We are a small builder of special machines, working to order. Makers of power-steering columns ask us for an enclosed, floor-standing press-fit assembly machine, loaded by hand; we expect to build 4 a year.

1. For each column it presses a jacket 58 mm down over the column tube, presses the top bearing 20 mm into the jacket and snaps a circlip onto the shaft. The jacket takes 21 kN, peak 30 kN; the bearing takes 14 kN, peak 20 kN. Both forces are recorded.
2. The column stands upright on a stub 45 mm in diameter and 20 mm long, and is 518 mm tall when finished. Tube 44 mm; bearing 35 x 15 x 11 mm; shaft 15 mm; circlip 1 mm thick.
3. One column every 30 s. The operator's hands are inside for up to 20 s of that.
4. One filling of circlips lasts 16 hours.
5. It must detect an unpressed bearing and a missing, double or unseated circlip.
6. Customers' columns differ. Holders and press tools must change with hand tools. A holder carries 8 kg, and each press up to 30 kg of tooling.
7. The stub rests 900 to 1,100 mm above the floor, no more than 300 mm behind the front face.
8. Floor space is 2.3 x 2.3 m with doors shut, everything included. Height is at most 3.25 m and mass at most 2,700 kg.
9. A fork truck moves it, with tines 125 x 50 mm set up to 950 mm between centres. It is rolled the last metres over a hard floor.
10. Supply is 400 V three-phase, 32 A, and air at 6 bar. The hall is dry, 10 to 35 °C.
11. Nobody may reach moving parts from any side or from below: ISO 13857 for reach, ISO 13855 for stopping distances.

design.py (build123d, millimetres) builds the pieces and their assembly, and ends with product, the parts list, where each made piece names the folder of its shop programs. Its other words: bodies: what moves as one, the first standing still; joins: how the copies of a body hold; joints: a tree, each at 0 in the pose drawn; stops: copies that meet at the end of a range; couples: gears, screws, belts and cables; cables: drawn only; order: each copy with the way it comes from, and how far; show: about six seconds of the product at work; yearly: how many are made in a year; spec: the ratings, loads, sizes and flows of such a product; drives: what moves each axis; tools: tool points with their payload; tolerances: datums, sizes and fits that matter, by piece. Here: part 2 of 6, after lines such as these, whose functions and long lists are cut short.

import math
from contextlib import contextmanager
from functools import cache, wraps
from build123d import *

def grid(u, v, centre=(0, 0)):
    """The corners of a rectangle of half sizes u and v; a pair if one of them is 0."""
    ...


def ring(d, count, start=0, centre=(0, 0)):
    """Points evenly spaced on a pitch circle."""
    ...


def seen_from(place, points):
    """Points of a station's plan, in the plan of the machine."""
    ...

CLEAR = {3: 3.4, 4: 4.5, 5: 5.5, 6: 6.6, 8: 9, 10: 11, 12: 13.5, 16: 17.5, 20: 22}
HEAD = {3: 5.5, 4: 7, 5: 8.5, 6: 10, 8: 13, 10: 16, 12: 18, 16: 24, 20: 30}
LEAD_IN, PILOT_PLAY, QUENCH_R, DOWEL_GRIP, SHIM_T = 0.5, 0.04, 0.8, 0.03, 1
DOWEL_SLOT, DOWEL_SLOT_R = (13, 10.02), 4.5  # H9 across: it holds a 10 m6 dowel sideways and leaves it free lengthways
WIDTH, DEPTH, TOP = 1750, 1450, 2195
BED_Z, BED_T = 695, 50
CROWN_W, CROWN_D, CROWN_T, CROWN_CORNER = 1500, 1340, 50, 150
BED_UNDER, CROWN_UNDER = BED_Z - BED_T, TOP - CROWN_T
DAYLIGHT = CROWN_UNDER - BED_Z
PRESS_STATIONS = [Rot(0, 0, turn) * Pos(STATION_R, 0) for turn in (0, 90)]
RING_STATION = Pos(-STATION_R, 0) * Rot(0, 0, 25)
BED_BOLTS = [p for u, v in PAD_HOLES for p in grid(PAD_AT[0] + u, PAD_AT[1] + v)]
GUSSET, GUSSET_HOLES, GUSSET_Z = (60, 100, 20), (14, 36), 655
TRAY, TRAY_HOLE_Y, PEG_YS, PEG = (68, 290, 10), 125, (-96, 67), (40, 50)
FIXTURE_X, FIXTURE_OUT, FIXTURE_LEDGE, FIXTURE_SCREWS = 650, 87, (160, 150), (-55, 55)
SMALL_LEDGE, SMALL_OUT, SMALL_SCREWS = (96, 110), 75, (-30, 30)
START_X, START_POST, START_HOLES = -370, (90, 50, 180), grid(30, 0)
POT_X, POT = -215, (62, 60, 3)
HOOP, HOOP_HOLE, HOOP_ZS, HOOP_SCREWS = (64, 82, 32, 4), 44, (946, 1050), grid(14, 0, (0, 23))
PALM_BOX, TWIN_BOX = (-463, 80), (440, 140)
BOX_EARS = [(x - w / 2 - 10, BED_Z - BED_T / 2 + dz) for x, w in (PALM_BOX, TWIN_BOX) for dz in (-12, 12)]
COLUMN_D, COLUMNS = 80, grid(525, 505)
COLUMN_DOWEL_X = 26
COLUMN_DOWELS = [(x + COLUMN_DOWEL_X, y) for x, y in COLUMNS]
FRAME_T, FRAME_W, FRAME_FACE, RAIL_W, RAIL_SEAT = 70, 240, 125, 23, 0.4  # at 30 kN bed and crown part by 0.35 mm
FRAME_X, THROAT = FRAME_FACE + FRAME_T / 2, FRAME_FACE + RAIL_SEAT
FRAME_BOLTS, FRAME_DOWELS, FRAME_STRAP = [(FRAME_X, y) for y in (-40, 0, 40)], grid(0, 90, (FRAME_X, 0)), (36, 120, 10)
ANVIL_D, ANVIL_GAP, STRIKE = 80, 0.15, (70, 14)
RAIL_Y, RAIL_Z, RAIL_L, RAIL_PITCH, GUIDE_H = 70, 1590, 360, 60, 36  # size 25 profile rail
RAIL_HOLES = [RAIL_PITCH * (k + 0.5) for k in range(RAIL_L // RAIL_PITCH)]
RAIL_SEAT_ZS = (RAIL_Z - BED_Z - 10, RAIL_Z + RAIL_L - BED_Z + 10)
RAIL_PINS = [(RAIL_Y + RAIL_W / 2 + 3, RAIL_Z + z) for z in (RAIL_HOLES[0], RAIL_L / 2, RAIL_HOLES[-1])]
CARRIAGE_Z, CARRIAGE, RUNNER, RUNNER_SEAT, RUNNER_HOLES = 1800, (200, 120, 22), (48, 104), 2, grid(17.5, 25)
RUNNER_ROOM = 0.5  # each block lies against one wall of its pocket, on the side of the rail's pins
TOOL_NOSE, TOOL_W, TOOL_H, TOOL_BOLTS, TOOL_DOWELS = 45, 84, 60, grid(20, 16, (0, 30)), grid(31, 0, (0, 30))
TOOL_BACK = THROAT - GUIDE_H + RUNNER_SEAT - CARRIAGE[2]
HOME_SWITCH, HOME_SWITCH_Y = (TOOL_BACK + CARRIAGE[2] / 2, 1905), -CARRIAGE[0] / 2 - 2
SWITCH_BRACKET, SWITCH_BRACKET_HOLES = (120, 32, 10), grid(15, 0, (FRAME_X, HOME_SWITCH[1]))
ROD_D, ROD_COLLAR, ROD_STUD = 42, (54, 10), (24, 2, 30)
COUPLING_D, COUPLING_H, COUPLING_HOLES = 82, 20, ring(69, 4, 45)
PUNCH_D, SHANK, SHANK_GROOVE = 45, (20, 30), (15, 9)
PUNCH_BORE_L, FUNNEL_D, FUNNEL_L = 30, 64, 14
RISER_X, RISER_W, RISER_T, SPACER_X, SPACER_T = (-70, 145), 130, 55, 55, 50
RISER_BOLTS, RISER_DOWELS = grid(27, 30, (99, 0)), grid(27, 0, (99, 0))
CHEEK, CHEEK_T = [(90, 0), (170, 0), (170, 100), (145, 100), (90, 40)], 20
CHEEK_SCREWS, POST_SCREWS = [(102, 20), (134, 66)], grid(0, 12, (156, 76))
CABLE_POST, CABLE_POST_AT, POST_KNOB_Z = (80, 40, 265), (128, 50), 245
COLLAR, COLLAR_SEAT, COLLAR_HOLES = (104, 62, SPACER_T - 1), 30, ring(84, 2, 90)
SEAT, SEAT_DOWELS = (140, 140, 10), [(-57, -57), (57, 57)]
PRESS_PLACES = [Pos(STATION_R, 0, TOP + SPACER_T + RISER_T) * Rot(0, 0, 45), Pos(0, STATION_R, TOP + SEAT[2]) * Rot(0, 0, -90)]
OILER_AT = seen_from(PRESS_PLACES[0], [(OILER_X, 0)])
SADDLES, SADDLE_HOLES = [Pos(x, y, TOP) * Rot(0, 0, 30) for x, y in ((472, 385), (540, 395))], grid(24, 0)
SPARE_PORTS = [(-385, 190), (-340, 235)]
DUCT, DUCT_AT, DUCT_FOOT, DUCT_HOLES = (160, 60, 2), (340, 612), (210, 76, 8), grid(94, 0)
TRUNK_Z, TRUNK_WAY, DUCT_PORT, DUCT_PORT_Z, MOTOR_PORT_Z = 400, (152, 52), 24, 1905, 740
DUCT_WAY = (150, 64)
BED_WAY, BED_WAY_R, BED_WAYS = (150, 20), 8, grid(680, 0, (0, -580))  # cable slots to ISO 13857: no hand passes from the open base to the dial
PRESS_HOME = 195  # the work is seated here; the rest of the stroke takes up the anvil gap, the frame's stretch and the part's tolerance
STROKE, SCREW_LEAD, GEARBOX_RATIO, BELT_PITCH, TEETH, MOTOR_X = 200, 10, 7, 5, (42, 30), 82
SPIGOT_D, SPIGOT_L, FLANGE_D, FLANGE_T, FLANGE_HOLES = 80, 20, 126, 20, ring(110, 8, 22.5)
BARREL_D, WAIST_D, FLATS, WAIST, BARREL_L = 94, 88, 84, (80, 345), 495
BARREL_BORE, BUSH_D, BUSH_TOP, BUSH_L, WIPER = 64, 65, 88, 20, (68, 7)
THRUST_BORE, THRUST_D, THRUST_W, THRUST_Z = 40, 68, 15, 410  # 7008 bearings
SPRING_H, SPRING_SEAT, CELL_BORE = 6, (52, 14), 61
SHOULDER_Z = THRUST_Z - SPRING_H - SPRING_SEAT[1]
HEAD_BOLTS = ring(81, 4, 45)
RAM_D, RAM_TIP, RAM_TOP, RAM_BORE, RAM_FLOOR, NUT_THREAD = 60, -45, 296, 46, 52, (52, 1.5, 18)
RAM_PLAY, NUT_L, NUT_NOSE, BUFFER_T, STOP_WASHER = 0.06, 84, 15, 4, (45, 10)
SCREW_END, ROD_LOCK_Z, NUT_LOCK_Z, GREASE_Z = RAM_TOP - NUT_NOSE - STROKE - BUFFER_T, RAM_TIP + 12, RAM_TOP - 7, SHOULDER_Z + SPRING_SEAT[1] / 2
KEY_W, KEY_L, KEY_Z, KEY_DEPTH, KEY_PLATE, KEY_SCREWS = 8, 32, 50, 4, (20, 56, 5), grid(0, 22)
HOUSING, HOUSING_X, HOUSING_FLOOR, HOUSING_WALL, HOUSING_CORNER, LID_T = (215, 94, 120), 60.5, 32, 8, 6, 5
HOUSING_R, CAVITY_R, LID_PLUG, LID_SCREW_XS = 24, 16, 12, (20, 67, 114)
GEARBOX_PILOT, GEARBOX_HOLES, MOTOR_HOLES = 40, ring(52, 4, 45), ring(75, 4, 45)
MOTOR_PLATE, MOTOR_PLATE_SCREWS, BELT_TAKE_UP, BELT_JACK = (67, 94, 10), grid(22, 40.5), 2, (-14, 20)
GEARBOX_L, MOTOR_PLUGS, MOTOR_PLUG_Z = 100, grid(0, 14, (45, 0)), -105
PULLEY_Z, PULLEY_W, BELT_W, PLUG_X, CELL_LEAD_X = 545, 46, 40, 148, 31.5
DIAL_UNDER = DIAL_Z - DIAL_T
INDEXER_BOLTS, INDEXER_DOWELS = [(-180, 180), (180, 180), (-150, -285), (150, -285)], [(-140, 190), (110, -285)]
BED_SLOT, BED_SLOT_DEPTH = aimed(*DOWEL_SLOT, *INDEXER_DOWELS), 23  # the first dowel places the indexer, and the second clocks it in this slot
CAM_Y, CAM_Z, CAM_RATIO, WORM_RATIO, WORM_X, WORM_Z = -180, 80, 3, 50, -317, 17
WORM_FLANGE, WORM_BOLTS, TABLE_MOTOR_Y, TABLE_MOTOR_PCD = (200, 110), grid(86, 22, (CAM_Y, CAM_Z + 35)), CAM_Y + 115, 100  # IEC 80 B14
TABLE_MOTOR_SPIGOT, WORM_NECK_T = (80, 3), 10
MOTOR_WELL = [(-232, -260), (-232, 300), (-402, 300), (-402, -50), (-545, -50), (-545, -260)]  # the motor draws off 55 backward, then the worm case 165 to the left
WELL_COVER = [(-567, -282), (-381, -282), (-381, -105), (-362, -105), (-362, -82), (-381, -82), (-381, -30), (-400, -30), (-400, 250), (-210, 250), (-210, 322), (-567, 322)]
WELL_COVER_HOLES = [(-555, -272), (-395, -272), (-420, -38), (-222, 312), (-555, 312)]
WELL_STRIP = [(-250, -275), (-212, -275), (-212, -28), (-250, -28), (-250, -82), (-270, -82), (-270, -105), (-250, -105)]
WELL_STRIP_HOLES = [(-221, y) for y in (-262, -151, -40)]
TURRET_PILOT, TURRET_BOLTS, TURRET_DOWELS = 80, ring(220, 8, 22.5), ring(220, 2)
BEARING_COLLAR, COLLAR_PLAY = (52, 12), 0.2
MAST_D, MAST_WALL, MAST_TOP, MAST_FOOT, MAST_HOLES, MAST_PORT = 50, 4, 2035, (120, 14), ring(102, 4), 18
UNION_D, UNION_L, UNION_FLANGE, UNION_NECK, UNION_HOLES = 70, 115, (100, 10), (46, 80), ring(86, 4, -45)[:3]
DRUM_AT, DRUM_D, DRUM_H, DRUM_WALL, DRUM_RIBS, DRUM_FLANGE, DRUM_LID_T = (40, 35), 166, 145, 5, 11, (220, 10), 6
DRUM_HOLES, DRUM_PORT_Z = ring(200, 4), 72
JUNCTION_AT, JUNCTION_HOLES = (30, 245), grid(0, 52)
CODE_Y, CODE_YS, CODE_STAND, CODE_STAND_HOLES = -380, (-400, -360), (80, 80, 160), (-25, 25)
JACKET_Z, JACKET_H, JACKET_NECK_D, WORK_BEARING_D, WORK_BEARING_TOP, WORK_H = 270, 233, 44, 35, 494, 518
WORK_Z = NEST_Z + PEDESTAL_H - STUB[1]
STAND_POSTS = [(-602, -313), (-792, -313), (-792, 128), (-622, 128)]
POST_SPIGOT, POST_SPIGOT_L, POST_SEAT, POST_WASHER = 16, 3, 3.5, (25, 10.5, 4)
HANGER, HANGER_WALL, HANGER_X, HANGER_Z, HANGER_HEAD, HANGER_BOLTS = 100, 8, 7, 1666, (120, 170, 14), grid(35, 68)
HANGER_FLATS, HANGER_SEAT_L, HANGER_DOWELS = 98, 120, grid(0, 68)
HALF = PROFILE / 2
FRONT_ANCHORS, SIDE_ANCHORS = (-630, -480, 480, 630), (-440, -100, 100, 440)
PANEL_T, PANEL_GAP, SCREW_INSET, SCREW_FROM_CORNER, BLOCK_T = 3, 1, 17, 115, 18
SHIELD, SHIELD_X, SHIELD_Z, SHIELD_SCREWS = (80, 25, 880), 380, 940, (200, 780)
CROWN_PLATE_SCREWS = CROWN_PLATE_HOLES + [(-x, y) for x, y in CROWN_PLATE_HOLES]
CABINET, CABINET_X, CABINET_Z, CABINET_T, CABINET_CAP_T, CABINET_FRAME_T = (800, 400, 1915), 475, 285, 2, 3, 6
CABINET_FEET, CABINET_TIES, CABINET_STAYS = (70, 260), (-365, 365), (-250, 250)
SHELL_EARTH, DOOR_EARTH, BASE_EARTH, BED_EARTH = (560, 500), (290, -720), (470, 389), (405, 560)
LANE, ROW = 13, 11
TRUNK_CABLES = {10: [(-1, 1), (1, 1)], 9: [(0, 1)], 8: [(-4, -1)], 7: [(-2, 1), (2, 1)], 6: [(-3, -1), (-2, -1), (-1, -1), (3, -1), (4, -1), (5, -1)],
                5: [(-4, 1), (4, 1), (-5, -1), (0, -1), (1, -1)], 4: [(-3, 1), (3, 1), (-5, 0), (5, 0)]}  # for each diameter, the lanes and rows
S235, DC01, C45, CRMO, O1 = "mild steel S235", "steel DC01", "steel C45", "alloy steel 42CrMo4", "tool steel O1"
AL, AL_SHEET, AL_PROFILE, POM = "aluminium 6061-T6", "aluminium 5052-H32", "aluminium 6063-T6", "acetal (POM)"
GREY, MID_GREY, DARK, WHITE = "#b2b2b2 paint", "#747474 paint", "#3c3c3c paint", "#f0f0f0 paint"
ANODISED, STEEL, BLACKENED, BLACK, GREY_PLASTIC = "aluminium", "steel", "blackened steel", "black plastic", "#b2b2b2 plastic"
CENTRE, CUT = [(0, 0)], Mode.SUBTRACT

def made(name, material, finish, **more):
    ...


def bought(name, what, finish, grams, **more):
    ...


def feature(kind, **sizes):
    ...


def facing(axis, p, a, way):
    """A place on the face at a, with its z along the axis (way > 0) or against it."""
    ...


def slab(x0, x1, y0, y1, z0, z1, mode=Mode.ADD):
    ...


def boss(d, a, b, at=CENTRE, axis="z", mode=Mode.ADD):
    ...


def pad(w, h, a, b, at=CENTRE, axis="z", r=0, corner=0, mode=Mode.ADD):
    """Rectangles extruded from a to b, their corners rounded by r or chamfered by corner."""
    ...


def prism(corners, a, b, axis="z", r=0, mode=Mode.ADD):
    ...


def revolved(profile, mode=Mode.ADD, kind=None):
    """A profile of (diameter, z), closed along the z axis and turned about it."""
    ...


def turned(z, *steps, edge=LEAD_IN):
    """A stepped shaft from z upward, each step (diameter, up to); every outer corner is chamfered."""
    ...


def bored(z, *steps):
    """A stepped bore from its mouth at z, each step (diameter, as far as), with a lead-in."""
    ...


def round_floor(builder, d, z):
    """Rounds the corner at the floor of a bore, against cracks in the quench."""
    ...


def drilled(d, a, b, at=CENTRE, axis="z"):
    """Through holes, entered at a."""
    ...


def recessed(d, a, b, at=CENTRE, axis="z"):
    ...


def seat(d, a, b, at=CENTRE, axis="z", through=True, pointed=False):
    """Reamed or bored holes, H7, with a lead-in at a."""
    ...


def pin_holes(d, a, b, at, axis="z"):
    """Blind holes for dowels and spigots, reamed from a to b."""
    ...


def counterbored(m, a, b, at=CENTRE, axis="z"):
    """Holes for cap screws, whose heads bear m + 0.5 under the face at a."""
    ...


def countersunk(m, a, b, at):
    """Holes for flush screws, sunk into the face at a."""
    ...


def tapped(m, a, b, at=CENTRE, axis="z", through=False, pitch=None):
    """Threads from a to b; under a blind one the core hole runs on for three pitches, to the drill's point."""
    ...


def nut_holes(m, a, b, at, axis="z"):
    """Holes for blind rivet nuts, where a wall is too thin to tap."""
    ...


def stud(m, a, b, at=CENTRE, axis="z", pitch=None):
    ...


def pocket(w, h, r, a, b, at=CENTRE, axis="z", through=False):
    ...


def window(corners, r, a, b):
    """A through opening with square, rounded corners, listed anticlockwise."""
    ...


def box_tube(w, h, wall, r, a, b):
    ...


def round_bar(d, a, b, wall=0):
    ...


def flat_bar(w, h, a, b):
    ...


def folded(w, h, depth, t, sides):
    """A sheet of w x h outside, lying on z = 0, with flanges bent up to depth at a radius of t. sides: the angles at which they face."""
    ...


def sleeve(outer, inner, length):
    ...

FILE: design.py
@made("Start post", AL, ANODISED)
def make_start_post():
    w, d, h = START_POST
    with BuildPart() as p:
        flat_bar(w, d, 0, h)
        drilled(20, h, 0)  # cable way
        tapped(8, 0, 18, START_HOLES)
        tapped(5, h, h - 14, START_HOLES)
    return p.part


@bought("Whisker switch", "whisker start switch 24 V, spring rod 125 mm", BLACK, 140)
def make_whisker_switch():
    with BuildPart() as p:
        pad(*START_POST[:2], 0, 10, r=3)
        turned(10, (18, 22), (6, 137))
        drilled(CLEAR[5], 10, 0, START_HOLES)
    return p.part


@made("Whisker hoop", "structural steel S355", GREY)
def make_whisker_hoop():
    w, d, h, t = HOOP
    with BuildPart() as p:
        folded(w, d, h, t, (90,))
        drilled(HOOP_HOLE, t, 0, [(0, d / 2 + SHIELD[1] - SMALL_OUT)])
        drilled(5, d / 2, d / 2 - t, HOOP_SCREWS, "y")
    return p.part


@made("Grease pot", AL, DARK)
def make_grease_pot():
    d, h, wall = POT
    with BuildPart() as p:
        turned(0, (d, h))
        bored(h, (d - 2 * wall, 22))
        tapped(8, 0, 13)
    return p.part


def button_box(width, buttons, cap):
    """A desk box leaning 15 degrees forward on its bracket, whose back lies on y = 0."""
    lean = Pos(0, -72, -2) * Rot(15, 0, 0)
    with BuildPart() as p:
        slab(-width / 2 - 20, width / 2, -4, 0, -22, 22)
        slab(10 - width / 2, width / 2 - 10, -40, -4, -15, 20)
        with Locations(lean):
            Box(width, 100, 78)
        chamfer(p.edges().filter_by(lambda e: abs(e.length - 78) < 0.01), 4)
        with BuildSketch(Plane(lean).offset(32)) as seam:  # of the lid
            Rectangle(width, 100)
            RectangleRounded(width - 2, 98, 8, mode=CUT)
        extrude(seam.sketch, 1, mode=CUT)
        with Locations(*[lean * facing("y", q, -50, -1) for q in grid(width / 2 - 14, 24) + grid(width / 2 - 14, 0) + grid((width / 2 - 14) / 3, 24)]):
            Cylinder(3, 3)  # screw heads
        with Locations(*[lean * Pos(x, 0, 47) for x in buttons]):
            Cylinder(14, 16)
        with Locations(*[lean * Pos(x, 0, 61) for x in buttons]):
            Cone(cap / 2, cap / 2 - 4, 12)
        drilled(CLEAR[6], -4, 0, grid(0, 12, (-width / 2 - 10, 0)), "y")
    return p.part


@bought("Palm button box", "button box with the left button of a two-hand control, 24 V, two channels, on bracket", GREY_PLASTIC, 450)
def make_palm_button_box():
    return button_box(PALM_BOX[1], [0], 60)


@bought("Twin button box", "button box with the right button of a two-hand control and an emergency stop, 24 V, two channels each, on bracket", GREY_PLASTIC, 650)
def make_twin_button_box():
    return button_box(TWIN_BOX[1], [-27, 27], 38)


@made("Tray gusset", S235, GREY)
def make_tray_gusset():
    w, h, t = GUSSET
    with BuildPart() as p:
        prism([(0, 0), (0, -h), (8, -h), (w, -14), (w, 0)], 0, t)
        tapped(6, 0, -14, [(x, t / 2) for x in GUSSET_HOLES], "y")
    return p.part


@made("Peg tray", AL, ANODISED)
def make_peg_tray():
    w, d, t = TRAY
    with BuildPart() as p:
        pad(w, d, 0, t, r=8)
        drilled(CLEAR[6], t, 0, [(w / 2 + 1 - x, TRAY_HOLE_Y) for x in GUSSET_HOLES])
        drilled(CLEAR[8], t, 0, [(0, y) for y in PEG_YS])
    return p.part


@made("Tool peg", POM, BLACK)
def make_tool_peg():
    with BuildPart() as p:
        turned(0, PEG, edge=1.5)
        tapped(8, 0, 22)
    return p.part


# ======== Bed, crown and press frames ========
def at_presses(points):
    return [p for station in PRESS_STATIONS for p in seen_from(station, points)]


@made("Bed", AL, ANODISED)
def make_bed():
    """Precision plate, sold with both faces milled; its edges are ground for the ledges and the cabinet."""
    front, middle = -DEPTH / 2, BED_T / 2
    anchors = [p for x in FRONT_ANCHORS for p in grid(0, DEPTH / 2 - HALF, (x, 0))] + [p for y in SIDE_ANCHORS for p in grid(WIDTH / 2 - HALF, 0, (0, y))]
    ledges = [FIXTURE_X + x for x in FIXTURE_SCREWS] + [START_X + x for x in SMALL_SCREWS]
    with BuildPart() as p:
        pad(WIDTH, DEPTH, 0, BED_T, r=5)
        pocket(*DUCT_WAY, 12, BED_T, 0, [DUCT_AT], through=True)
        pocket(*BED_WAY, BED_WAY_R, BED_T, 0, BED_WAYS, through=True)
        window(MOTOR_WELL, 12, 0, BED_T)
        drilled(CLEAR[12], BED_T, 0, BED_BOLTS)
        tapped(6, 0, 15, [BED_EARTH])
        drilled(CLEAR[20], BED_T, 0, COLUMNS)
        drilled(CLEAR[16], BED_T, 0, at_presses(FRAME_BOLTS + CENTRE))
        seat(POST_SPIGOT, BED_T, 0, STAND_POSTS)
        drilled(CLEAR[8], BED_T, 0, [(x, CODE_Y) for x in CODE_STAND_HOLES])
        tapped(12, BED_T, BED_T - 28, INDEXER_BOLTS)
        seat(10 - DOWEL_GRIP, BED_T, 0, INDEXER_DOWELS[:1] + COLUMN_DOWELS + at_presses(FRAME_DOWELS))
        prism(BED_SLOT, BED_T, BED_T - BED_SLOT_DEPTH, r=DOWEL_SLOT_R, mode=CUT)
        tapped(6, BED_T, BED_T - 16, anchors + seen_from(Pos(*DUCT_AT), DUCT_HOLES) + WELL_COVER_HOLES + WELL_STRIP_HOLES)
        tapped(8, front, front + 18, [(x, middle) for x in ledges], "y")
        tapped(6, front, front + 15, [(x, z - BED_UNDER) for x, z in BOX_EARS], "y")
        tapped(8, -front, -front - 18, [(CABINET_X + x, middle) for x in CABINET_TIES], "y")
    return p.part


@made("Well cover", AL_SHEET, GREY)
def make_well_cover():
    with BuildPart() as p:
        prism(WELL_COVER, 0, PANEL_T, r=4)
        drilled(CLEAR[6], PANEL_T, 0, WELL_COVER_HOLES)
    return p.part


@made("Well strip", AL_SHEET, GREY)
def make_well_strip():
    """Narrows the gap between gearmotor and indexer, so that no hand passes from the open base to the dial."""
    with BuildPart() as p:
        prism(WELL_STRIP, 0, PANEL_T, r=4)
        drilled(CLEAR[6], PANEL_T, 0, WELL_STRIP_HOLES)
    return p.part


@made("Crown", AL, DARK)
def make_crown():
    (first, second), hanger = PRESS_PLACES, RING_STATION * Pos(HANGER_X, 0)
    with BuildPart() as p:
        pad(CROWN_W, CROWN_D, 0, CROWN_T, corner=CROWN_CORNER)
        pocket(*DUCT_WAY, 12, CROWN_T, 0, [DUCT_AT], through=True)
        drilled(UNION_FLANGE[0] + 4, CROWN_T, 0)
        drilled(RAM_D + 8, CROWN_T, 0, seen_from(first, CENTRE))
        drilled(SPIGOT_D + 6, CROWN_T, 0, seen_from(second, CENTRE))
        drilled(CLEAR[20], CROWN_T, 0, COLUMNS)
        drilled(CLEAR[16], CROWN_T, 0, seen_from(first, RISER_BOLTS))
        countersunk(16, CROWN_T, 0, at_presses(FRAME_BOLTS))
        tapped(8, CROWN_T, CROWN_T - 24, seen_from(second, FLANGE_HOLES) + OILER_AT)
        seat(10 - DOWEL_GRIP, CROWN_T, 0, seen_from(first, RISER_DOWELS) + seen_from(second, SEAT_DOWELS))
        tapped(6, CROWN_T, CROWN_T - 18, seen_from(first, COLLAR_HOLES) + seen_from(Pos(*DRUM_AT), DRUM_HOLES) + seen_from(Pos(*JUNCTION_AT), JUNCTION_HOLES))
        tapped(6, CROWN_T, CROWN_T - 18, CROWN_PLATE_SCREWS)
        tapped(5, CROWN_T, CROWN_T - 14, [q for saddle in SADDLES for q in seen_from(saddle, SADDLE_HOLES)])
        tapped(16, CROWN_T, 0, SPARE_PORTS, through=True, pitch=1.5)
        tapped(10, 0, 24, seen_from(hanger, HANGER_BOLTS))
        pin_holes(10, 0, 18, COLUMN_DOWELS)
        seat(10, 0, CROWN_T, at_presses(FRAME_DOWELS))  # through, to be reamed with the press frames
        pin_holes(10 - DOWEL_GRIP, 0, 18, seen_from(hanger, HANGER_DOWELS))
    return p.part


def pillar(d, length, low, high):
    """A length of bright bar, tapped at both ends."""
    round_bar(d, 0, length)
    tapped(low, 0, 2 * low)
    tapped(high, length, length - 2 * high)


def end_pin_holes(at):
    """An upright goes over the bed's dowels, and carries the crown's in line with them."""
    pin_holes(10, 0, 20, at)
    pin_holes(10 - DOWEL_GRIP, DAYLIGHT, DAYLIGHT - 16, at)


@made("Column", C45, "chrome")
def make_column():
    with BuildPart() as p:
        pillar(COLUMN_D, DAYLIGHT, 20, 20)
        end_pin_holes([(COLUMN_DOWEL_X, 0)])
    return p.part


@bought("Hoist ring", "swivel hoist ring M20x80, 2.5 t", DARK, 1200, material="steel")
def make_hoist_ring():
    with BuildPart() as p:
        pad(36, 60, -26, 26, [(0, 32)], "x", r=8)
        slab(-13, 13, -20, 20, 0, 50, CUT)
        turned(0, (70, 10), (50, 28), edge=2)
        prism(ring(24, 6), 28, 40)
        stud(20, 0, -80)
    return p.part


@made("Press frame", S235, GREY)
def make_press_frame():
    face, floor, own = -FRAME_T / 2, RAIL_SEAT - FRAME_T / 2, Pos(-FRAME_X, 0)
    with BuildPart() as p:
        flat_bar(FRAME_T, FRAME_W, 0, DAYLIGHT)
        slab(face, floor, -FRAME_W / 2, FRAME_W / 2, *RAIL_SEAT_ZS, CUT)  # the rails' seat, ground and left bare
        pin_holes(6 - DOWEL_GRIP, floor, floor + 16, seen_from(Pos(0, -BED_Z), RAIL_PINS), "x")  # datum of the master rail; the carriage aligns the other
        tapped(16, 0, 32, seen_from(own, FRAME_BOLTS))
        tapped(16, DAYLIGHT, DAYLIGHT - 35, seen_from(own, FRAME_BOLTS))
        end_pin_holes(seen_from(own, FRAME_DOWELS))
        tapped(6, floor, floor + 15, [(y, RAIL_Z - BED_Z + z) for y in (-RAIL_Y, RAIL_Y) for z in RAIL_HOLES], "x")
        tapped(6, -FRAME_W / 2, 14 - FRAME_W / 2, seen_from(own * Pos(0, -BED_Z), SWITCH_BRACKET_HOLES), "y")
    return p.part


@made("Frame strap", C45, BLACKENED)
def make_frame_strap():
    """Lies under the bed, and spreads the pull of a press frame's three screws."""
    w, d, t = FRAME_STRAP
    with BuildPart() as p:
        pad(w, d, 0, t, corner=2)
        drilled(CLEAR[16], t, 0, seen_from(Pos(-FRAME_X, 0), FRAME_BOLTS))
    return p.part


@made("Switch bracket", AL, ANODISED)
def make_switch_bracket():
    """Holds the ram's home switch beside the carriage, with its plug in the open"""
    (w, h, t), (x, z) = SWITCH_BRACKET, HOME_SWITCH
    with BuildPart() as p:
        pad(w, h, 0, t, [((w - h) / 2, 0)], r=4)
        tapped(12, t, 0, through=True, pitch=1)
        drilled(CLEAR[6], t, 0, seen_from(Pos(-x, -z), SWITCH_BRACKET_HOLES))
    return p.part


@made("Anvil post", C45, BLACKENED)
def make_anvil_post():
    with BuildPart() as p:
        pillar(ANVIL_D, DIAL_UNDER - BED_Z - 2 * (STRIKE[1] + SHIM_T) - ANVIL_GAP, 16, 8)
    return p.part


@made("Strike pad", O1, STEEL)
def make_strike_pad():
    d, t = STRIKE
    with BuildPart() as p:
        turned(0, (d, t), edge=1.5)
        bored(t, (HEAD[8] + 2, t - 8.5))
        round_floor(p, HEAD[8] + 2, t - 8.5)
        drilled(CLEAR[8], t - 8.5, 0)
    return p.part


@bought("Pad shim", "laminated peel shim 9x66x1, layers of 0.05", STEEL, 26, material="steel")
def make_pad_shim():
    """Peeled to set the anvil gap at every nest."""
    return sleeve(STRIKE[0] - 4, CLEAR[8], SHIM_T)


@made("Cable duct", S235, GREY)
def make_cable_duct():
    w, d, wall = DUCT
    with BuildPart() as p:
        box_tube(w, d, wall, 2 * wall, 0, DAYLIGHT - DUCT_FOOT[2] - 2)
        drilled(DUCT_PORT, -w / 2, wall - w / 2, [(0, DUCT_PORT_Z - BED_Z - DUCT_FOOT[2])], "x")
        drilled(DUCT_PORT, w / 2, w / 2 - wall, [(0, DUCT_PORT_Z - BED_Z - DUCT_FOOT[2])], "x")
        drilled(DUCT_PORT, -d / 2, wall - d / 2, [(0, MOTOR_PORT_Z - BED_Z - DUCT_FOOT[2])], "y")
    return p.part


@made("Duct foot", S235, GREY)
def make_duct_foot():
    w, d, t = DUCT_FOOT
    with BuildPart() as p:
        pad(w, d, 0, t, r=4)
        pocket(*TRUNK_WAY, 10, t, 0, through=True)
        drilled(CLEAR[6], t, 0, DUCT_HOLES)
    return p.part


@made("Riser block", C45, WHITE)
def make_riser_block():
    with BuildPart() as p:
        pad(RISER_X[1] - RISER_X[0], RISER_W, 0, RISER_T, [(sum(RISER_X) / 2, 0)], corner=3)
        seat(SPIGOT_D, RISER_T, 0)
        tapped(8, RISER_T, RISER_T - 25, FLANGE_HOLES)
        tapped(16, 0, 26, RISER_BOLTS)
        pin_holes(10, 0, 17, RISER_DOWELS)
        for side in (-1, 1):
            tapped(8, side * RISER_W / 2, side * (RISER_W / 2 - 13), [(CHEEK_SCREWS[1][0], CHEEK_SCREWS[1][1] - SPACER_T)], "y")
    return p.part


@made("Riser spacer", C45, WHITE)
def make_riser_spacer():
    with BuildPart() as p:
        pad(RISER_X[1] - SPACER_X, RISER_W, 0, SPACER_T, [((RISER_X[1] + SPACER_X) / 2, 0)], corner=3)
        drilled(CLEAR[16], SPACER_T, 0, RISER_BOLTS)
        seat(10, 0, SPACER_T, RISER_DOWELS)
        for side in (-1, 1):
            tapped(8, side * RISER_W / 2, side * (RISER_W / 2 - 13), CHEEK_SCREWS[:1], "y")
    return p.part


@made("Riser cheek", S235, WHITE)
def make_riser_cheek():
    with BuildPart() as p:
        prism(CHEEK, 0, CHEEK_T)
        drilled(CLEAR[8], CHEEK_T, 0, CHEEK_SCREWS)
        tapped(6, CHEEK_T, 0, POST_SCREWS, through=True)
    return p.part


@made("Cable post", AL_PROFILE, ANODISED)
def make_cable_post():
    w, d, length = CABLE_POST
    holes = [(x - CABLE_POST_AT[0], z - CABLE_POST_AT[1]) for x, z in POST_SCREWS]
    grooves = [(x + dx, dy - d / 2) for x in (-19, 19) for dx, dy in ((-4, 0), (-3, 1.5), (3, 1.5), (4, 0))]
    half = [(-w / 2, 2 - d / 2), (2 - w / 2, -d / 2), *grooves, (w / 2 - 2, -d / 2), (w / 2, 2 - d / 2)]
    outline, bore = half + [(-x, -y) for x, y in half], [(u * (w / 2 - 3), v * (d / 2 - 3)) for u, v in ((-1, -1), (1, -1), (1, 1), (-1, 1))]
    with BuildPart() as p:
        prism(outline, 0, length)
        prism(bore, 0, length, mode=CUT)
        feature("stock", section={"type": "polygon", "outline": outline, "holes": [bore]}, a=0, b=length)
        drilled(CLEAR[6], -d / 2, 3 - d / 2, holes, "y")
        drilled(12, d / 2, d / 2 - 3, holes, "y")
        nut_holes(6, w / 2, w / 2 - 3, [(0, POST_KNOB_Z)], "x")
        drilled(15, -d / 2, 3 - d / 2, [(CHEEK_SCREWS[1][0] - CABLE_POST_AT[0], CHEEK_SCREWS[1][1] - CABLE_POST_AT[1])], "y")
    return p.part


@made("Ram collar", AL, WHITE)
def make_ram_collar():
    """Encloses the ram from the crown to 1 mm under the riser."""
    d, bore, t = COLLAR
    with BuildPart() as p:
        boss(d, 0, t)
        drilled(bore, t, 0)
        drilled(CLEAR[6], t, 0, COLLAR_HOLES)
        recessed(HEAD[6] + 1.5, t, COLLAR_SEAT, COLLAR_HOLES)
    return p.part


@made("Press seat", C45, "nickel")
def make_press_seat():
    w, d, t = SEAT
    with BuildPart() as p:
        pad(w, d, 0, t, corner=4)
        seat(SPIGOT_D, t, 0)
        drilled(CLEAR[8], t, 0, FLANGE_HOLES)
        seat(10, t, 0, SEAT_DOWELS)
    return p.part


@bought("Cable knob", "knurled knob 20 with M6 stud and soft tip", BLACK, 14, material="PA6")
def make_cable_knob():
    with BuildPart() as p:
        turned(14, (20, 40), edge=2)
        stud(6, 14, -18)
    return p.part


def grommet(d, length):
    with BuildPart() as p:
        turned(-length, (d, 0), (d + 6, 2))
        boss(d - 4, -length, 2, mode=CUT)
    return p.part


@bought("Mast grommet", "push-in cable grommet for an 18 mm hole", "black rubber", 1, material="rubber")
def make_mast_grommet():
    return grommet(MAST_PORT, 7)


@bought("Duct grommet", "push-in cable grommet for a 24 mm hole", "black rubber", 2, material="rubber")
def make_duct_grommet():
    return grommet(DUCT_PORT, 4)


def window_grommet(w, h, r):
    with BuildPart() as p:
        pad(w, h, -5, 0, r=r)
        pad(w + 12, h + 12, 0, 2, r=r + 6)
        pad(w - 4, h - 4, -5, 2, r=r - 2, mode=CUT)
    return p.part


@bought("Trunk grommet", "push-in edge grommet for a 152 x 52 opening", "black rubber", 12, material="rubber")
def make_trunk_grommet():
    return window_grommet(*TRUNK_WAY, 10)


@bought("Bed grommet", "push-in edge grommet for a 150 x 20 opening", "black rubber", 10, material="rubber")
def make_bed_grommet():
    return window_grommet(*BED_WAY, BED_WAY_R)


@bought("Crown grommet", "push-in edge grommet for a 150 x 64 opening", "black rubber", 13, material="rubber")
def make_crown_grommet():
    return window_grommet(*DUCT_WAY, 12)

@bought("Cable entry", "split push-in cable entry grommet 152 x 52, with a gripping insert for each cable", "black rubber", 140, material="rubber")
def make_cable_entry():
    w, h = TRUNK_WAY
    with BuildPart() as p:
        pad(w, h, -12, 0, r=10)
        pad(w + 12, h + 12, 0, 4, r=16)
        for d, places in TRUNK_CABLES.items():
            boss(d, -12, 4, [(LANE * lane, ROW * row) for lane, row in places], mode=CUT)
    return p.part


@bought("Cable saddle", "cable saddle 60 mm, for two M5 screws", BLACK, 12, material="PA6")
def make_cable_saddle():
    with BuildPart() as p:
        pad(60, 20, 0, 5, r=4)
        prism([(-18, 0), (18, 0), (18, 16), (12, 22), (-12, 22), (-18, 16)], -10, 10, "y")
        slab(-14, 14, -10, 10, 0, 14, CUT)
        drilled(CLEAR[5], 5, 0, SADDLE_HOLES)
    return p.part


@bought("Blanking plug", "blanking plug M16x1.5", GREY_PLASTIC, 4, material="PA6")
def make_blanking_plug():
    with BuildPart() as p:
        prism(ring(22, 6), 0, 8)
        stud(16, 0, -10, pitch=1.5)
    return p.part


@bought("Lubricator", "automatic grease dispenser 60 ml, fluid grease NLGI 00, M8 foot", MID_GREY, 160)
def make_lubricator():
    with BuildPart() as p:
        turned(0, (16, 30), (26, 108), (14, 126), edge=2)
        stud(8, 0, -14)
    return p.part


GUIDE = "profile rail guide size 25, 360 mm, one long runner block"


@bought("Guide rail", GUIDE, STEEL, 1150)
def make_guide_rail():
    with BuildPart() as p:
        slab(-22, 0, -RAIL_W / 2, RAIL_W / 2, 0, RAIL_L)
        pad(6, 6, 0, RAIL_L, grid(0, RAIL_W / 2, (-12, 0)), mode=CUT)
        drilled(7, -22, 0, [(0, z) for z in RAIL_HOLES], "x")
        recessed(11, -22, -13, [(0, z) for z in RAIL_HOLES], "x")
    return p.part


@bought("Runner block", GUIDE, STEEL, 690)
def make_runner_block():
    with BuildPart() as p:
        pad(*RUNNER, -GUIDE_H, -5.5, axis="x")
        pad(RAIL_W + 0.06, RUNNER[1], -22.03, 0, axis="x", mode=CUT)
        pad(5.94, 5.94, -RUNNER[1] / 2, RUNNER[1] / 2, grid(0, RAIL_W / 2, (-12, 0)))
        tapped(6, -GUIDE_H, 9 - GUIDE_H, RUNNER_HOLES, "x")
    return p.part


@made("Carriage plate", AL, ANODISED)
def make_carriage_plate():
    w, h, t = CARRIAGE
    with BuildPart() as p:
        pad(w, h, 0, t, corner=3)
        pocket(RUNNER[0] + RUNNER_ROOM, RUNNER[1] + 9, 4.5, t, t - RUNNER_SEAT, grid(RAIL_Y, 0, (-RUNNER_ROOM / 2, 0)))
        seat(8, 0, t, [(y, z - h / 2) for y, z in TOOL_DOWELS])
        counterbored(6, 0, t, [(side + u, v) for u, v in RUNNER_HOLES for side in (-RAIL_Y, RAIL_Y)])
        drilled(CLEAR[10], t, 0, [(y, z - h / 2) for y, z in TOOL_BOLTS])
    return p.part


@made("Tool block", C45, BLACKENED)
def make_tool_block():
    with BuildPart() as p:
        pad(TOOL_BACK + TOOL_NOSE, TOOL_W, 0, TOOL_H, [((TOOL_BACK - TOOL_NOSE) / 2, 0)], corner=3)
        seat(SHANK[0], 0, TOOL_H)
        tapped(6, TOOL_H, TOOL_H - 13, COUPLING_HOLES)
        tapped(10, TOOL_BACK, TOOL_BACK - 19, TOOL_BOLTS, "x")
        pin_holes(8 - DOWEL_GRIP, TOOL_BACK, TOOL_BACK - 11, TOOL_DOWELS, "x")
        recessed(10, -TOOL_NOSE, -28, [(0, SHANK[1] / 2)], "x")
        tapped(8, -28, -9, [(0, SHANK[1] / 2)], "x", through=True)
    return p.part


def push_rod(press):
    length = press.position.Z + RAM_TIP - CARRIAGE_Z - TOOL_H
    m, pitch, reach = ROD_STUD
    with BuildPart() as p:
        turned(0, ROD_COLLAR, (ROD_D, length), (m, length + reach), edge=1.3)
        feature("stud", d=m, pitch=pitch, a=length + reach, b=length + 2 * pitch, at=CENTRE, axis="z")
        with BuildSketch(Plane.XY.offset(length)):
            Circle(m / 2 + 1)
            Circle(m / 2 - 1.5, mode=CUT)
        extrude(amount=2 * pitch, mode=CUT)
        feature("groove", d=m - 3, a=length, b=length + 2 * pitch)
        drilled(10, ROD_D / 2, -ROD_D / 2, [(0, 60)], "x")  # for a tommy bar
    return p.part


@made("Long push rod", C45, "nickel")
def make_long_push_rod():
    return push_rod(PRESS_PLACES[0])


@made("Short push rod", C45, "nickel")
def make_short_push_rod():
    return push_rod(PRESS_PLACES[1])


@made("Coupling ring", C45, BLACKENED)
def make_coupling_ring():
    """Holds the push rod's collar with 1 mm of float sideways and 0.3 mm lengthways."""
    with BuildPart() as p:
        turned(0, (COUPLING_D, COUPLING_H))
        bored(0, (ROD_COLLAR[0] + 2, ROD_COLLAR[1] + 0.3), (ROD_D + 2, COUPLING_H))
        drilled(CLEAR[6], COUPLING_H, 0, COUPLING_HOLES)
    return p.part


def punch_face(target):
    """Where a punch's face lies if it seats its part at that height on the workpiece."""
    return WORK_Z + target + PRESS_HOME - CARRIAGE_Z


def punch_blank(tip, nose):
    shank, (floor, width) = SHANK[0] - PILOT_PLAY, SHANK_GROOVE
    low, high = (SHANK[1] - width) / 2, (SHANK[1] + width) / 2
    groove = [(shank, low), (floor + 2 * LEAD_IN, low), (floor, low + LEAD_IN), (floor, high - LEAD_IN), (floor + 2 * LEAD_IN, high), (shank, high)]  # for the set screw's tip
    revolved([(nose - 1, tip), (nose, tip + LEAD_IN), (nose, tip + 34), (PUNCH_D, tip + 44), (PUNCH_D, -LEAD_IN), (PUNCH_D - 1, 0),
              (shank, 0), *groove, (shank, SHANK[1] - LEAD_IN), (shank - 1, SHANK[1])])


@made("Jacket punch", O1, STEEL)
def make_jacket_punch():
    """Its funnel catches the bearing collar from 6 mm off centre and presses on it, clear of the loose bearing inside."""
    face, grip, bore = punch_face(JACKET_Z + JACKET_H + BEARING_COLLAR[1]), BEARING_COLLAR[0] + 2 * COLLAR_PLAY, WORK_BEARING_D + 1
    tip, floor = face - FUNNEL_L, face + 8
    with BuildPart() as p:
        punch_blank(tip, FUNNEL_D + 6)
        revolved([(FUNNEL_D, tip), (grip, face - 4), (grip, face), (bore + 1, face), (bore, face + LEAD_IN), (bore, floor)], CUT)
        round_floor(p, grip, face)
        round_floor(p, bore, floor)
    return p.part


@made("Bearing punch", O1, STEEL)
def make_bearing_punch():
    """The bearing collar guides it onto the bearing and into the jacket."""
    tip = punch_face(WORK_BEARING_TOP)
    with BuildPart() as p:
        punch_blank(tip, WORK_BEARING_D - 0.5)
        bored(tip, (16, tip + PUNCH_BORE_L))
        round_floor(p, 16, tip + PUNCH_BORE_L)
    return p.part


# ======== Servo press ========
@made("Press barrel", C45, MID_GREY)
def make_press_barrel():
    """Flange to the press standard: spigot 80 e8, eight M8."""
    low, high = WAIST
    with BuildPart() as p:
        revolved([(SPIGOT_D - 2, -SPIGOT_L), (SPIGOT_D - 0.08, 1 - SPIGOT_L), (SPIGOT_D - 0.08, 0), (FLANGE_D - 2, 0), (FLANGE_D, 1), (FLANGE_D, FLANGE_T - 1),
                  (FLANGE_D - 2, FLANGE_T), (BARREL_D, FLANGE_T), (BARREL_D, low - 10), (WAIST_D, low), (WAIST_D, high), (BARREL_D, high + 10),
                  (BARREL_D, BARREL_L - LEAD_IN), (BARREL_D - 1, BARREL_L)])
        bored(-SPIGOT_L, (WIPER[0], WIPER[1] - SPIGOT_L), (BUSH_D, BUSH_TOP))
        bored(BARREL_L, (THRUST_D, SHOULDER_Z))
        boss(BARREL_BORE, 0, BARREL_L, mode=CUT)
        pad(10, 60, FLANGE_T, BARREL_L, grid(FLATS / 2 + 5, 0), mode=CUT)
        pad(60, 10, FLANGE_T, BARREL_L, grid(0, FLATS / 2 + 5), mode=CUT)
        drilled(CLEAR[8], 0, FLANGE_T, FLANGE_HOLES)
        tapped(8, BARREL_L, BARREL_L - 20, HEAD_BOLTS)
        pocket(KEY_W, KEY_L, KEY_W / 2 - 0.5, FLATS / 2, RAM_D / 2, [(0, KEY_Z)], "y", through=True)
        tapped(4, FLATS / 2, BUSH_D / 2 - 0.1, [(x, KEY_Z + z) for x, z in KEY_SCREWS], "y", through=True)
        tapped(6, FLATS / 2, THRUST_D / 2 - 0.2, [(0, GREASE_Z)], "y", through=True)
    return p.part


@made("Ram", CRMO, "chrome")
def make_ram():
    m, pitch, reach = NUT_THREAD
    with BuildPart() as p:
        turned(RAM_TIP, (RAM_D - RAM_PLAY, RAM_TOP), edge=1)
        bored(RAM_TOP, (m, RAM_TOP - reach - 4), (RAM_BORE, RAM_FLOOR))
        feature("tap", d=m, pitch=pitch, a=RAM_TOP, b=RAM_TOP - reach, at=CENTRE, axis="z", through=False)
        tapped(ROD_STUD[0], RAM_TIP, RAM_TIP + ROD_STUD[2] + 4, pitch=ROD_STUD[1])
        pocket(KEY_W, STROKE + KEY_L + 10, KEY_W / 2 - 0.5, RAM_D / 2, RAM_D / 2 - KEY_DEPTH, [(0, KEY_Z + STROKE / 2)], "y")
        tapped(6, RAM_D / 2, ROD_STUD[0] / 2 - 0.5, [(0, ROD_LOCK_Z)], "y", through=True)
        tapped(4, RAM_D / 2, m / 2 - 0.2, [(0, NUT_LOCK_Z)], "y", through=True)
    return p.part


@made("Ram key", "phosphor bronze", "bronze")
def make_ram_key():
    w, length, t = KEY_PLATE
    with BuildPart() as p:
        pad(w, length, -t, 0, corner=2)
        pad(KEY_W - 0.06, KEY_L - 0.2, 0, (FLATS - RAM_D) / 2 + KEY_DEPTH - 0.3, r=KEY_W / 2 - 0.5)
        drilled(CLEAR[4], -t, 0, KEY_SCREWS)
    return p.part


@bought("Ram bush", "wrapped plain bush 60x65x20, PTFE lined", "bronze", 72, material="steel")
def make_ram_bush():
    return sleeve(BUSH_D + 0.09, RAM_D, BUSH_L)


@bought("Ram wiper", "metal-cased rod wiper 60x68x7, NBR", "black rubber", 14, material="rubber NBR")
def make_ram_wiper():
    """It only wipes off dust: the keyway runs through it, and vents the barrel."""
    return sleeve(WIPER[0] + 0.09, RAM_D - 0.1, WIPER[1])


@made("Stop washer", CRMO, BLACKENED)
def make_stop_washer():
    """On the ball screw's end; it takes the full thrust if the nut overruns."""
    with BuildPart() as p:
        turned(0, STOP_WASHER)
        drilled(CLEAR[12], STOP_WASHER[1], 0)
    return p.part


@bought("Lower buffer", "polyurethane buffer ring 39x45x4", "#8a3c28 plastic", 2, material="TPU")
def make_lower_buffer():
    return sleeve(STOP_WASHER[0], 39.41, BUFFER_T)  # drawn as stretched onto the screw


@bought("Upper buffer", "polyurethane buffer ring 52x64x10", "#8a3c28 plastic", 13, material="TPU")
def make_upper_buffer():
    return sleeve(BARREL_BORE + 0.09, 52, SHOULDER_Z - RAM_TOP - NUT_L)


@made("Spring seat", C45, BLACKENED)
def make_spring_seat():
    """Lies on the barrel's shoulder, between buffer and preload spring; the grease lance passes through it."""
    bore, h = SPRING_SEAT
    with BuildPart() as p:
        turned(0, (THRUST_D - 0.2, h))
        bored(h, (bore, 0))
        drilled(6, THRUST_D / 2, bore / 2 - 1, [(0, GREASE_Z - SHOULDER_Z)], "y")
    return p.part


@bought("Preload spring", "nested wave spring 59x67, 400 N/mm, FREE 10", STEEL, 22, material="spring steel")
def make_preload_spring():
    """Holds the outer rings against the load cell with 1.2 to 1.6 kN, whatever their widths, so that all thrust passes the cell. Its waves are left out"""
    return sleeve(THRUST_D - 1, 59, SPRING_H)


@bought("Grease fitting", "grease fitting M6 with a 4 mm lance", "zinc steel", 8, material="steel")
def make_grease_fitting():
    """The lance ends 1 mm from the ball screw, just over the raised nut, which takes the grease along the thread."""
    tip = THRUST_BORE / 2 + 1 - FLATS / 2
    with BuildPart() as p:
        prism(ring(10.4, 6), 0, 5)
        boss(6.5, 5, 14)
        stud(6, 0, -6)
        boss(4, -6, tip)
        boss(2, 14, tip, mode=CUT)
    return p.part


BALL_SCREW = "ground ball screw 40x10 with threaded nut, ends machined, 52 kN"


@bought("Ball screw", BALL_SCREW, STEEL, 4500)
def make_ball_screw():
    bearings_top = THRUST_Z + 4 * THRUST_W
    with BuildPart() as p:
        turned(SCREW_END, (39.5, THRUST_Z - 8), (48, THRUST_Z), (THRUST_BORE + 0.01, bearings_top), (36, PULLEY_Z), (25, PULLEY_Z + PULLEY_W - 1))
        stud(THRUST_BORE, bearings_top, bearings_top + 18, pitch=1.5)
        slab(8.5, 13, -4, 4, PULLEY_Z + 4, PULLEY_Z + 40, CUT)
        tapped(12, SCREW_END, SCREW_END + 24)
        tapped(6, PULLEY_Z + PULLEY_W - 1, PULLEY_Z + PULLEY_W - 17)
    return p.part


@bought("Ball nut", BALL_SCREW, STEEL, 1200)
def make_ball_nut():
    m, pitch, reach = NUT_THREAD
    with BuildPart() as p:
        boss(63, RAM_TOP, RAM_TOP + NUT_L)
        stud(m, RAM_TOP, RAM_TOP - NUT_NOSE, pitch=pitch)
        boss(39.6, RAM_TOP - reach, RAM_TOP + NUT_L, mode=CUT)
    return p.part


THRUST = "angular contact ball bearing set 7008 AC, 40x68, four rows matched 3 + 1"


@bought("Thrust outer rings", THRUST, STEEL, 440)
def make_thrust_outer_rings():
    with BuildPart() as p:
        boss(THRUST_D, 0, 4 * THRUST_W)
        boss(58, 0, 4 * THRUST_W, mode=CUT)
        for row in range(4):
            boss(61.06, row * THRUST_W + 3.97, row * THRUST_W + 11.03, mode=CUT)
    return p.part


@bought("Thrust inner rings", THRUST, STEEL, 340)
def make_thrust_inner_rings():
    with BuildPart() as p:
        boss(50, 0, 4 * THRUST_W)
        for row in range(4):
            boss(61, row * THRUST_W + 4, row * THRUST_W + 11)
        boss(THRUST_BORE, 0, 4 * THRUST_W, mode=CUT)
    return p.part


@bought("Locknut", "precision locknut M40x1.5, 58 x 14", BLACKENED, 110, material="steel")
def make_locknut():
    with BuildPart() as p:
        turned(0, (49, 1), (58, 14))
        pad(6, 6, 1, 14, ring(59, 4), mode=CUT)
        tapped(THRUST_BORE, 14, 0, through=True, pitch=1.5)
    return p.part


@bought("Load cell", "ring load cell 40 kN, strain gauge, 0.5 %", STEEL, 150)
def make_load_cell():
    return sleeve(THRUST_D - PILOT_PLAY, CELL_BORE, BARREL_L + 3 - THRUST_Z - 4 * THRUST_W)


def housing_block(a, b):
    """The outline of belt housing and lid: rounded over the barrel, chamfered over the motor."""
    with BuildSketch(Plane.XY.offset(a)) as outline:
        with Locations((HOUSING_X, 0)):
            Rectangle(*HOUSING[:2])
        fillet(outline.vertices().group_by(Axis.X)[0], HOUSING_R)
        chamfer(outline.vertices().group_by(Axis.X)[-1], HOUSING_CORNER)
    extrude(outline.sketch, b - a)


@made("Belt housing", AL, WHITE)
def make_belt_housing():
    w, d, h = HOUSING
    with BuildPart() as p:
        housing_block(0, h)
        pocket(w - 2 * HOUSING_WALL, d - 2 * HOUSING_WALL, CAVITY_R, h, HOUSING_FLOOR, [(HOUSING_X, 0)])
        drilled(56, 0, HOUSING_FLOOR)
        seat(THRUST_D, 0, 3, through=False)
        pocket(GEARBOX_PILOT + 2 * BELT_TAKE_UP, GEARBOX_PILOT + 0.3, 19, 0, HOUSING_FLOOR, [(MOTOR_X, 0)], through=True)
        drilled(CLEAR[8], 0, HOUSING_FLOOR, HEAD_BOLTS)
        drilled(4, 3, HOUSING_FLOOR, [(CELL_LEAD_X, 0)])
        tapped(5, 0, 12, seen_from(Pos(MOTOR_X, 0), MOTOR_PLATE_SCREWS))
        tapped(6, d / 2, 13, [(MOTOR_X + BELT_JACK[0], BELT_JACK[1])], "y", through=True)
        tapped(16, 0, HOUSING_FLOOR, [(PLUG_X, 0)], through=True, pitch=1.5)
        for side in (-1, 1):
            drilled(CLEAR[4], side * d / 2, side * (d / 2 - HOUSING_WALL), [(x, h - LID_PLUG / 2) for x in LID_SCREW_XS], "y")
    return p.part


@made("Motor plate", AL, ANODISED)
def make_motor_plate():
    """Slides under the belt housing; a set screw against the gearbox's nose tensions the belt."""
    w, d, t = MOTOR_PLATE
    with BuildPart() as p:
        pad(w, d, -t, 0, corner=2)
        seat(GEARBOX_PILOT, -t, 0)
        counterbored(5, 0, -t, GEARBOX_HOLES)
        pocket(CLEAR[5] + 2 * BELT_TAKE_UP, CLEAR[5], 2.5, 0, -t, MOTOR_PLATE_SCREWS, through=True)
    return p.part


@made("Belt lid", AL, WHITE)
def make_belt_lid():
    """Drawn on its back. Its plug sits in the housing, and is screwed from both sides."""
    w, d = (size - 2 * HOUSING_WALL - 0.2 for size in HOUSING[:2])
    with BuildPart() as p:
        housing_block(-LID_T, 0)
        pad(w, d, 0, LID_PLUG, [(HOUSING_X, 0)], r=CAVITY_R)
        for side in (-1, 1):
            tapped(4, side * d / 2, side * (d / 2 - 11), [(x, LID_PLUG / 2) for x in LID_SCREW_XS], "y")
    return p.part


@bought("Load cell socket", "keyed flange socket M16x1.5, 6 poles, with its plug", BLACK, 60)
def make_load_cell_socket():
    with BuildPart() as p:
        turned(-95, (9, -55), (22, 0), edge=2)
        stud(16, 0, 12, pitch=1.5)
    return p.part


def pulley_d(teeth):
    return round(teeth * BELT_PITCH / math.pi - 1.14, 2)


def pulley(teeth, bore, key, flange=0):
    with BuildPart() as p:
        boss(pulley_d(teeth), 0, PULLEY_W)
        boss(3, 2, PULLEY_W - 2, ring(pulley_d(teeth) - 1, teeth), mode=CUT)
        if flange:
            boss(flange, 0, 2)
            boss(flange, PULLEY_W - 2, PULLEY_W)
        boss(bore, 0, PULLEY_W, mode=CUT)
        slab(0, bore / 2 + 0.45 * key, -key / 2, key / 2, 0, PULLEY_W, CUT)
    return p.part


@bought("Screw pulley", "timing pulley 5M, 42 teeth, bore 25 with keyway", STEEL, 950)
def make_screw_pulley():
    return pulley(TEETH[0], 25, 8)


@bought("Motor pulley", "flanged timing pulley 5M, 30 teeth, bore 16 with keyway", STEEL, 500)
def make_motor_pulley():
    return pulley(TEETH[1], 16, 5, 54)


@bought("Timing belt", "timing belt 5M-345, 40 wide, carbon cord", "black rubber", 55, material="rubber")
def make_timing_belt():
    large, small = (pulley_d(teeth) / 2 for teeth in TEETH)
    wrap = math.degrees(math.acos((large - small) / MOTOR_X))
    with BuildPart() as p:
        with BuildSketch():
            for back, mode in ((2, Mode.ADD), (0, CUT)):
                with BuildLine():
                    first = CenterArc((0, 0), large + back, wrap, 360 - 2 * wrap)
                    second = CenterArc((MOTOR_X, 0), small + back, -wrap, 2 * wrap)
                    Line(first @ 1, second @ 0)
                    Line(second @ 1, first @ 0)
                make_face(mode=mode)
        extrude(amount=BELT_W)
    return p.part


@bought("Screw key", "parallel key DIN 6885 B 8x7x36", STEEL, 16)
def make_screw_key():
    with BuildPart() as p:
        slab(8.5, 15.5, -4, 4, 0, 36)
    return p.part


@bought("Gearbox key", "parallel key DIN 6885 B 5x5x36", STEEL, 7)
def make_gearbox_key():
    with BuildPart() as p:
        slab(5, 10, -2.5, 2.5, 0, 36)
    return p.part


@bought("End washer", "shaft end washer 32x6.6x4", STEEL, 24)
def make_end_washer():
    return sleeve(32, CLEAR[6], 4)


GEARBOX = "planetary gearbox 7:1, size 67, 45 Nm, with long output bearing for belt drives"


@bought("Gearbox case", GEARBOX, GREY, 1150)
def make_gearbox_case():
    with BuildPart() as p:
        pad(67, 67, -18, -MOTOR_PLATE[2], corner=4)
        boss(64, -50, -18)
        pad(67, 67, -100, -50, corner=4)
        boss(GEARBOX_PILOT - PILOT_PLAY, -MOTOR_PLATE[2], 28)
        revolved([(60, -100), (60, -97), (36, -97), (36, -80.05), (42.05, -80.05), (42.05, -70.95), (36, -70.95),
                  (36, -52), (54, -52), (54, -20), (20.05, -20), (20.05, 28)], CUT)
        tapped(5, -MOTOR_PLATE[2], -19, GEARBOX_HOLES, through=True)
        tapped(5, -100, -87, MOTOR_HOLES)
    return p.part


@bought("Planet carrier", GEARBOX, STEEL, 480)
def make_planet_carrier():
    shoulder = PULLEY_Z - BARREL_L
    with BuildPart() as p:
        turned(-30, (50, -20.05), (20, 28.05), (24, shoulder), (16, shoulder + PULLEY_W - 1))
        boss(22.2, -51.95, -30, ring(31.2, 3))
        slab(5, 9, -2.5, 2.5, shoulder + 4, shoulder + 40, CUT)
        tapped(6, shoulder + PULLEY_W - 1, shoulder + PULLEY_W - 17)
    return p.part


@bought("Sun pinion", GEARBOX, STEEL, 230)
def make_sun_pinion():
    with BuildPart() as p:
        turned(-94, (30, -80), (42, -71), (30, -58), (8.6, -31))
        boss(14, -94, -68, mode=CUT)
        slab(0, 9.3, -2.5, 2.5, -94, -68, CUT)
    return p.part


# Through 9.8:1 and a lead of 10 at 85 %, 21 kN take 4.0 Nm and 30 kN 5.7 Nm, for a second of each cycle and at 30 mm/s (1.1 kW). Free travel at 150 mm/s is 8820 rpm.
SERVO = "brushless servo motor 67 mm, 400 V 1.5 kW, 2.9 Nm continuous, 4.5 Nm at 40 % duty, 9 Nm peak, 9000 rpm, 24 V 7 W brake, absolute encoder"


@bought("Servo stator", SERVO, GREY, 2300)
def make_servo_stator():
    with BuildPart() as p:
        pad(67, 67, -8, 0, corner=4)
        pad(67, 67, -148, -8, corner=21)
        pad(67, 67, -160, -148, corner=19)
        boss(60 - PILOT_PLAY, 0, 2.5)
        revolved([(14.05, -160), (14.05, -152), (52, -152), (52, -122), (34, -122), (34, -12), (14.05, -12), (14.05, 2.5)], CUT)
        for x, y in MOTOR_PLUGS:  # keyed M17 plugs for power with brake, and for feedback
            slab(33, x + 10, y - 10, y + 10, -158, -140)
            boss(19, -140, MOTOR_PLUG_Z, [(x, y)])
        drilled(CLEAR[5], -8, 0, MOTOR_HOLES)
    return p.part


@bought("Servo rotor", SERVO, STEEL, 650)
def make_servo_rotor():
    with BuildPart() as p:
        turned(-185, (14, -121), (33, -12.05), (14, 30))
        boss(46, -129, -126)
        slab(5, 9, -2.5, 2.5, 8, 28)  # key
    return p.part


@bought("Servo brake", SERVO, BLACKENED, 350)
def make_servo_brake():
    with BuildPart() as p:
        boss(52, -152, -122)
        revolved([(18, -152), (18, -129.1), (48, -129.1), (48, -125.9), (18, -125.9), (18, -122)], CUT)
    return p.part


@bought("Servo encoder", SERVO, DARK, 180)
def make_servo_encoder():
    with BuildPart() as p:
        turned(-202, (56, -160), edge=2)
        boss(14.2, -187, -160, mode=CUT)
    return p.part


# ======== Indexer and dial ========
INDEXER = "globoidal cam index gearbox, 4 stops, 270 degree cam, 300 Nm, oil bath with lip seals"


@bought("Indexer housing", INDEXER, GREY, 62000, material="cast iron")
def make_indexer_housing():
    with BuildPart() as p:
        pad(420, 520, 0, 22, [(0, -50)], r=25)
        revolved([(330, 22), (330, 140), (380, 140), (380, 160), (350, 160), (350, 188)])
        pad(340, 150, 22, 150, [(0, CAM_Y)], r=15)
        boss(110, -220, 185, [(CAM_Y, CAM_Z)], "x")
        pad(*WORM_FLANGE, -220, -205, [(CAM_Y, CAM_Z + 15)], "x", r=10)
        slab(170, 230, CAM_Y - 52, CAM_Y - 42, CAM_Z - 14, CAM_Z + 14)
        boss(30, 160, 172, [(0, 70)], "y")  # sight glass
        revolved([(304, 18), (304, 145), (320, 145), (320, 178), (270, 178), (270, 188)], CUT)
        boss(116, -70, 70, [(CAM_Y, CAM_Z)], "x", CUT)
        boss(40.05, -220, 185, [(CAM_Y, CAM_Z)], "x", CUT)
        drilled(CLEAR[12], 22, 0, INDEXER_BOLTS)
        seat(10, 22, 0, INDEXER_DOWELS)
        tapped(10, -220, -205, WORM_BOLTS, "x", through=True)
        tapped(12, CAM_Y - 52, CAM_Y - 42, [(212, CAM_Z)], "y", through=True, pitch=1)
    return p.part


@bought("Turret bearing", INDEXER, STEEL, 5500)
def make_turret_bearing():
    with BuildPart() as p:
        boss(320, 145, 178)
        revolved([(260, 145), (260, 153.95), (275.1, 161.5), (260, 169.05), (260, 178)], CUT)
    return p.part


@bought("Turret seal", INDEXER, "black rubber", 120)
def make_turret_seal():
    with BuildPart() as p:
        boss(270, 178, 188)
        boss(250, 178, 188, mode=CUT)
    return p.part


@bought("Roller turret", INDEXER, STEEL, 24000)
def make_roller_turret():
    top = DIAL_UNDER - BED_Z
    with BuildPart() as p:
        revolved([(210, 50), (210, 140), (250, 140), (250, 149), (275, 161.5), (250, 174), (250, top), (TURRET_PILOT - PILOT_PLAY, top), (TURRET_PILOT - PILOT_PLAY, top + 9), (TURRET_PILOT - 2, top + 10)])
        with Locations(*[Rot(0, 0, 45 * k + 22.5) * Pos(113, 0, CAM_Z) * Rot(0, 90, 0) for k in range(8)]):
            Cylinder(20, 30)
        boss(50, 50, top + 10, mode=CUT)
        tapped(10, top, top - 20, TURRET_BOLTS)
        seat(10, top, top - 15, TURRET_DOWELS, through=False)
    return p.part


@bought("Globoidal cam", INDEXER, STEEL, 9500)
def make_globoidal_cam():
    """Along z; its waist follows the circle that the rollers sweep."""
    waist = [(2 * (-CAM_Y - math.sqrt(130.4 ** 2 - z ** 2)), z) for z in range(-40, 41, 10)]
    with BuildPart() as p:
        revolved([(28, WORM_X - 56), (28, -222), (40, -222), (40, -69.95), (113, -69.95), *waist, (113, 69.95), (40, 69.95), (40, 224), (28, 224), (28, 260)])
        with BuildSketch(Plane.XY.offset(200)):  # the lobe that faces the switch during dwell
            Circle(28)
            Rectangle(36, 28, align=(Align.CENTER, Align.MAX), mode=Mode.INTERSECT)
        extrude(amount=24)
        slab(-4, 4, 10, 17, WORM_X - 50, WORM_X + 50)  # key
    return p.part


WORM_GEAR = "worm gearbox size 63, 50:1, 135 Nm, keyed hollow shaft 28, with friction clutch and side flange"


@bought("Worm case", WORM_GEAR, MID_GREY, 5200)
def make_worm_case():
    wheel, worm = [(CAM_Y, CAM_Z)], [(WORM_X, WORM_Z)]
    with BuildPart() as p:
        pad(144, 174, WORM_X - 51, WORM_X + 51, [(CAM_Y, CAM_Z - 15)], "x", r=25)
        boss(110, WORM_X + 51, -230, wheel, "x")
        pad(*WORM_FLANGE, -230, -220, [(CAM_Y, CAM_Z + 15)], "x", r=10)
        boss(76, CAM_Y + 40, TABLE_MOTOR_Y, worm, "y")
        boss(120, TABLE_MOTOR_Y - WORM_NECK_T, TABLE_MOTOR_Y, worm, "y")
        boss(42.05, WORM_X - 51, -220, wheel, "x", CUT)
        boss(100, WORM_X - 12.05, WORM_X + 12.05, wheel, "x", CUT)
        boss(30.05, CAM_Y - 40, TABLE_MOTOR_Y, worm, "y", CUT)
        drilled(CLEAR[10], -230, -220, WORM_BOLTS, "x")
        seat(TABLE_MOTOR_SPIGOT[0], TABLE_MOTOR_Y, TABLE_MOTOR_Y - TABLE_MOTOR_SPIGOT[1] - 0.5, worm, "y", through=False)
        drilled(CLEAR[6], TABLE_MOTOR_Y, TABLE_MOTOR_Y - WORM_NECK_T, ring(TABLE_MOTOR_PCD, 4, 45, worm[0]), "y")
    return p.part


@bought("Worm wheel", WORM_GEAR, "bronze", 1700)
def make_worm_wheel():
    with BuildPart() as p:
        boss(42, WORM_X - 56, WORM_X + 56, [(CAM_Y, CAM_Z)], "x")
        boss(95, WORM_X - 12, WORM_X + 12, [(CAM_Y, CAM_Z)], "x")
        boss(28, WORM_X - 56, WORM_X + 56, [(CAM_Y, CAM_Z)], "x", CUT)
        slab(WORM_X - 56, WORM_X + 56, CAM_Y, CAM_Y + 17.3, CAM_Z - 4, CAM_Z + 4, CUT)
    return p.part
